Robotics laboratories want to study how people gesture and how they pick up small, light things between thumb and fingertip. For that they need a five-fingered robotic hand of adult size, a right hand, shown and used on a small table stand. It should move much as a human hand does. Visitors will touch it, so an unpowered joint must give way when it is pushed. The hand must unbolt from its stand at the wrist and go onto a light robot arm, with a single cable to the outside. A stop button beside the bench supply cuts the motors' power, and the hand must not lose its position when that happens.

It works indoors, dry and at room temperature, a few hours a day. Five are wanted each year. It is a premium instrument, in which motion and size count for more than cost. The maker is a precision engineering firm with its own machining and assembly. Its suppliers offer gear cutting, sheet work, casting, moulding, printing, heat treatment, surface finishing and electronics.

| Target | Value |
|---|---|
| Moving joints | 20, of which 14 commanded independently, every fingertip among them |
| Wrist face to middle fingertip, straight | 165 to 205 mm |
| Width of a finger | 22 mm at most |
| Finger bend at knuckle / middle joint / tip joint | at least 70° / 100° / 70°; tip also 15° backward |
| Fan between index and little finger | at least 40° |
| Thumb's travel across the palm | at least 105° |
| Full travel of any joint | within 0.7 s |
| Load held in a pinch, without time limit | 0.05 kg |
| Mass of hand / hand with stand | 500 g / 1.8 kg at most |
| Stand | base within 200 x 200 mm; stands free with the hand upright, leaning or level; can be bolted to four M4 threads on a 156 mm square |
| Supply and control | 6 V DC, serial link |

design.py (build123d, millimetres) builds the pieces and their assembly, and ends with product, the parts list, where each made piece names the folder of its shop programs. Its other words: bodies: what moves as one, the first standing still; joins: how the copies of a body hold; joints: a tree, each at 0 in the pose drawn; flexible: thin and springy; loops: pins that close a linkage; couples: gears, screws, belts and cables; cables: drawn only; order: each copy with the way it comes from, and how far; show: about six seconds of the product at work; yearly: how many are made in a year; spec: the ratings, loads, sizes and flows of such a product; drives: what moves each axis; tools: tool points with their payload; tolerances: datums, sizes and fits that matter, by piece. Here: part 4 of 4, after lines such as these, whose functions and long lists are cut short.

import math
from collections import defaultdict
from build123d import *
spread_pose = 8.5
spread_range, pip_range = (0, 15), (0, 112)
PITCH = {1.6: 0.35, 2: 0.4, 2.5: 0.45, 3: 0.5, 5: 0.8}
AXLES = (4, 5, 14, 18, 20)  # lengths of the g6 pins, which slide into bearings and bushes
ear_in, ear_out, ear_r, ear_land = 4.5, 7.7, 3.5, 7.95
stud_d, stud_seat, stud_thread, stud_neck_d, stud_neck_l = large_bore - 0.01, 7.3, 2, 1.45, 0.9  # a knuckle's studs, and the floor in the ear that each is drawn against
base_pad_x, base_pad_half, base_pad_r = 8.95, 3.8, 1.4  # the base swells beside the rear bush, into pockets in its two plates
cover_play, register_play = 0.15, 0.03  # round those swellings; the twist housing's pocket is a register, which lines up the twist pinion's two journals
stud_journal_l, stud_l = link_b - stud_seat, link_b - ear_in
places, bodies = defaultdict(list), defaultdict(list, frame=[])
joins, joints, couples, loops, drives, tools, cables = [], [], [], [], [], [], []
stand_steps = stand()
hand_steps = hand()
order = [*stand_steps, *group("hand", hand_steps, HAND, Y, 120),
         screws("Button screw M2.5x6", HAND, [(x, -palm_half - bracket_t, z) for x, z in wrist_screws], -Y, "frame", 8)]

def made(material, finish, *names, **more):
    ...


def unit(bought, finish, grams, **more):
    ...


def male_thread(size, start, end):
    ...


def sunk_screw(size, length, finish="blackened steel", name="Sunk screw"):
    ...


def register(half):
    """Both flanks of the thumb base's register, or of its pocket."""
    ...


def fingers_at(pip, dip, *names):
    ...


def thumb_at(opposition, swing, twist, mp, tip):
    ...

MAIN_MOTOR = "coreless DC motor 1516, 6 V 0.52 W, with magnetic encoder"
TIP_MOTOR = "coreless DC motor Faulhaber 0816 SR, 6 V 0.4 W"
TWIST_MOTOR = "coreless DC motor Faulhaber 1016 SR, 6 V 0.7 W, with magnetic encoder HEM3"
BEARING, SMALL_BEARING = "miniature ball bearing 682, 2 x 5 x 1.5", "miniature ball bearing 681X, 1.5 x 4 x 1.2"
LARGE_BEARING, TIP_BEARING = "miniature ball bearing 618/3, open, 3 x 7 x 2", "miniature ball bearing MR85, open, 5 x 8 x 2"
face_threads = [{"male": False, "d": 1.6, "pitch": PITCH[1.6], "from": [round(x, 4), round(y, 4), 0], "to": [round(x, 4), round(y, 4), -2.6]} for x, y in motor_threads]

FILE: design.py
ear_threads = [{"male": False, "d": stud_thread, "pitch": PITCH[stud_thread], "from": [s * stud_seat, 0, 0], "to": [s * ear_in, 0, 0]} for s in (-1, 1)]

product = {
    "name": "Five-fingered robot hand on its stand",
    "yearly": 5,
    "pieces": {
        **made("aluminium 6061-T6", "aluminium", "Base plate", "Stand post", "Stand arm", "Post"),
        **made("aluminium 6061-T6", "#0c4068 anodised aluminium", "Palm plate", "Back plate"),
        **made("aluminium 7075-T6", "#141416 anodised aluminium",
               "Wrist block", "Foot plate", "Cable clamp", "Sector gear", "Rocker", "Spread link", "Notched link", "Index root", "Middle root",
               "Ring root", "Little root", "Lead clamp", "Knuckle pulley", "Gear frame", "Idler",
               "Middle block", "Cheek", "Pulley plate", "Side plate", "Distal link", "Opposition housing", "Saddle", "Thumb base",
               "Base cover", "Twist housing", "Twist lid", "Thumb frame", "Collar", "Tip plate", "Cable shoe", "Plug guard"),
        **made("aluminium 7075-T6", "#141416 anodised aluminium", "Motor cap", threads=ear_threads),
        **made("alloy steel 42CrMo4", "steel", "Knuckle stud", threads=male_thread(stud_thread, stud_journal_l + stud_neck_l, stud_l)),
        **made("alloy steel 42CrMo4", "steel", "Rope slider", "Spread crown", "Spread pinion", "Motor pinion", "Crown gear", "First sun", "Sun", "Last sun", "Carrier", "Small pinion",
               "Pinion shaft", "Tip pinion", "Tip sun", "Twist spindle", "Last carrier", "Planet", "Last planet"),  # cut from bar that comes at about 30 HRC; the planets and the tip suns are then hardened to 50
        **made("alloy steel 42CrMo4", "#77746a steel", "Ring gear", "Opposition ring", "Swing ring"),
        **made("phosphor bronze", "#1c1a18 bronze", "Tip ring"),
        **made("brass C360", "brass", "Thrust washer", "Large gear", "Tip wheel"),
        **made("phosphor bronze", "bronze", "First sun bush", "Sun bush", "Last sun bush", "Fork bush", "Twist bush", "Tip gear", "Twist gear"),
        **made("stainless steel 304", "stainless steel", "Pivot pin"),
        **made("ABS", "black plastic", "Tip cap"),
        **made("rubber NBR", "black rubber", "Tip pad", "Lead pad"),
        **made("PTFE", "#e4e2dc plastic", "Liner"),
        **made("FR4", "black plastic", "Driver board"),
        "Motor": unit(MAIN_MOTOR, "blackened steel", 12.9, threads=face_threads),
        "Motor shaft": unit(MAIN_MOTOR, "steel", 0.14),
        "Tip motor": unit(TIP_MOTOR, "steel", 4.5),
        "Tip motor shaft": unit(TIP_MOTOR, "steel", 0.042),
        "Tip encoder": unit("magnetic encoder RLS RM08, 8 x 3, incremental, 1024 counts a turn, 5 V 26 mA", "black plastic", 0.35, material="aluminium"),
        "Encoder magnet": unit("disc magnet NdFeB N45, 3 x 2, magnetised across its diameter", "steel", 0.11),
        "Twist motor": unit(TWIST_MOTOR, "blackened steel", 8),
        "Twist motor shaft": unit(TWIST_MOTOR, "steel", 0.05),
        "Bearing outer ring": unit(BEARING, "stainless steel", 0.11),
        "Bearing inner ring": unit(BEARING, "stainless steel", 0.04),
        "Small bearing outer ring": unit(SMALL_BEARING, "stainless steel", 0.07),
        "Small bearing inner ring": unit(SMALL_BEARING, "stainless steel", 0.02),
        "Large bearing outer ring": unit(LARGE_BEARING, "stainless steel", 0.23),
        "Large bearing inner ring": unit(LARGE_BEARING, "stainless steel", 0.09),
        "Tip bearing outer ring": unit(TIP_BEARING, "stainless steel", 0.16),
        "Tip bearing inner ring": unit(TIP_BEARING, "stainless steel", 0.1),
        **{f"Pin 2x{length}": {"bought": f"ISO2338 2x{length}"} for length in (3, 10)},
        "Pin 2x8": unit("ISO 8741 grooved pin 2x8, pressed in dry", "steel", 0.2),
        **{f"Pin 2x{length}": unit(f"precision pin 2 g6 x {length}, hardened and ground", "steel", round(0.0245 * length, 2)) for length in AXLES},
        "Pin 3x4": unit("precision pin 3 g6 x 4, hardened and ground", "steel", 0.22),
        **{name: screw for length in (4, 5, 8, 10, 12, 20) for name, screw in sunk_screw(1.6, length).items()},
        **sunk_screw(2, 5),
        **sunk_screw(2, 5, "stainless steel", "Bright screw"),
        **sunk_screw(5, 20, "stainless steel"),
        "Cap screw M1.6x4": {"bought": "ISO4762 M1.6x4"},
        "Cap screw M1.6x16": {"bought": "ISO4762 M1.6x16"},
        "Button screw M2.5x6": {"bought": "ISO7380 M2.5x6", "finish": "stainless steel"},
        "E-clip": {"bought": "DIN6799 3.2", "flexible": True},
        "Shim": unit("DIN 988 shim ring 3 x 6 x 0.15, hardened", "steel", 0.025),
        "Set screw M3x4": {"bought": "ISO4026 M3x4"},
        "Set screw M2x4": {"bought": "ISO4026 M2x4"},
        "Set screw M1.6x2": {"bought": "ISO4026 M1.6x2"},
        "Socket": unit("board connector Hirose DF52-12S-0.8H, wire to board, 12 ways, 0.8 A a way", "#d8d2c0 plastic", 0.08, material="PA6"),
        "Plug": unit("cable connector Hirose DF52-12P-0.8C, keyed, with crimp contacts for AWG 28 to 32, 12 ways, 0.8 A a way", "#d8d2c0 plastic", 0.07, material="PA6"),
        "Host socket": unit("board connector Molex Pico-Lock 1.5, 7 ways, 3 A a way", "black plastic", 0.16, material="PA6"),
        "Host plug": unit("cable connector Molex Pico-Lock 1.5, 7 ways, 3 A a way", "black plastic", 0.1, material="PA6"),
        "Index screw": unit("DIN 464 knurled thumb screw M3x8", "stainless steel", 3.7, threads=male_thread(3, 0, 8)),
    },
    "tolerances": {"Thumb base": register(base_pad_half), "Twist housing": register(base_pad_half + register_play)},
    "bodies": dict(bodies),
    # Glue is retaining compound of medium strength, which a punch or a press undoes; under the rubber pads it is cyanoacrylate.
    # Screws in the links' metal are thread-locked; gears, bushes, the liner, planet pins and the ropes' sliders are greased.
    # The ropes are tensioned to 5 N; their set screws take a locker of low strength, so that they can be set again.
    "joins": joins,
    # Each driven axis is homed at power-up, at a quarter of its voltage and so of its stall torque, on a stop past one end of its range:
    # links that meet, the middle block's nose, the saddle's horns, the twist lid's pocket, or the foot plate's slot.
    # Fingers close fully when they are not spread, and spread fully when open; the controller keeps the digits off each other and off the palm.
    "joints": joints,
    "couples": couples,
    "loops": loops,
    "drives": drives,
    "tools": tools,
    # Rails, from the bench supply through the main cable, each fused on the board:
    #   6 V, 5 A for the motors only, with a suppressor that takes what they feed back; the stop button at the supply cuts it, and the controller senses that
    #   6 V, 0.5 A from ahead of the stop button; either feed reaches the two regulators through a diode, so no position is lost in a stop
    #   5 V, 0.22 A from one regulator for the encoders, and 3.3 V, 0.15 A from the other for the controller and the RS-485 pair, which has a TVS array at the host socket.
    # Each socket takes one keyed plug with two leads of six wires. It has two H-bridges (1.7 A each, with inputs for 3.3 V logic; the motors stall at 0.48 A at most, and the controller lowers the duty of one that stays stalled to its rated torque) and carries two motors with their encoders:
    #   index, middle, ring, little (U4 to U11): PIP motor by the red ribbon, DIP motor and its joint's encoder by the amber wires
    #   thumb (U12, U13): MP and IP motors by the sleeved loop
    #   thumb base (U14, U15): twist and swing motors by red ribbons;  wrist (U16, U17): opposition and spread motors by red ribbons
    # It has no brakes, fans or other sensors.
    "cables": cables,
    "order": order,
    "show": [
        {"move": {**fingers_at(0, 0), **thumb_at(10, 30, 0, 0, 0)}, "seconds": 1.3},
        {"move": {"ring spread": spread_range[1] - spread_pose}, "seconds": 0.5},
        {"move": {"ring spread": -spread_pose}, "seconds": 0.6},
        {"move": {**fingers_at(62, -15, "index"), **thumb_at(90, 29, 4, 0, -15)}, "seconds": 1.3},
        {"move": {**fingers_at(20, 20), **thumb_at(15, 45, 20, 20, 60), "ring spread": 0}, "seconds": 1.1},
        {"move": dict.fromkeys((drive["joint"] for drive in drives), 0), "seconds": 1.2},
    ],
    "spec": {"grams": 1540, "volts": 6},
}
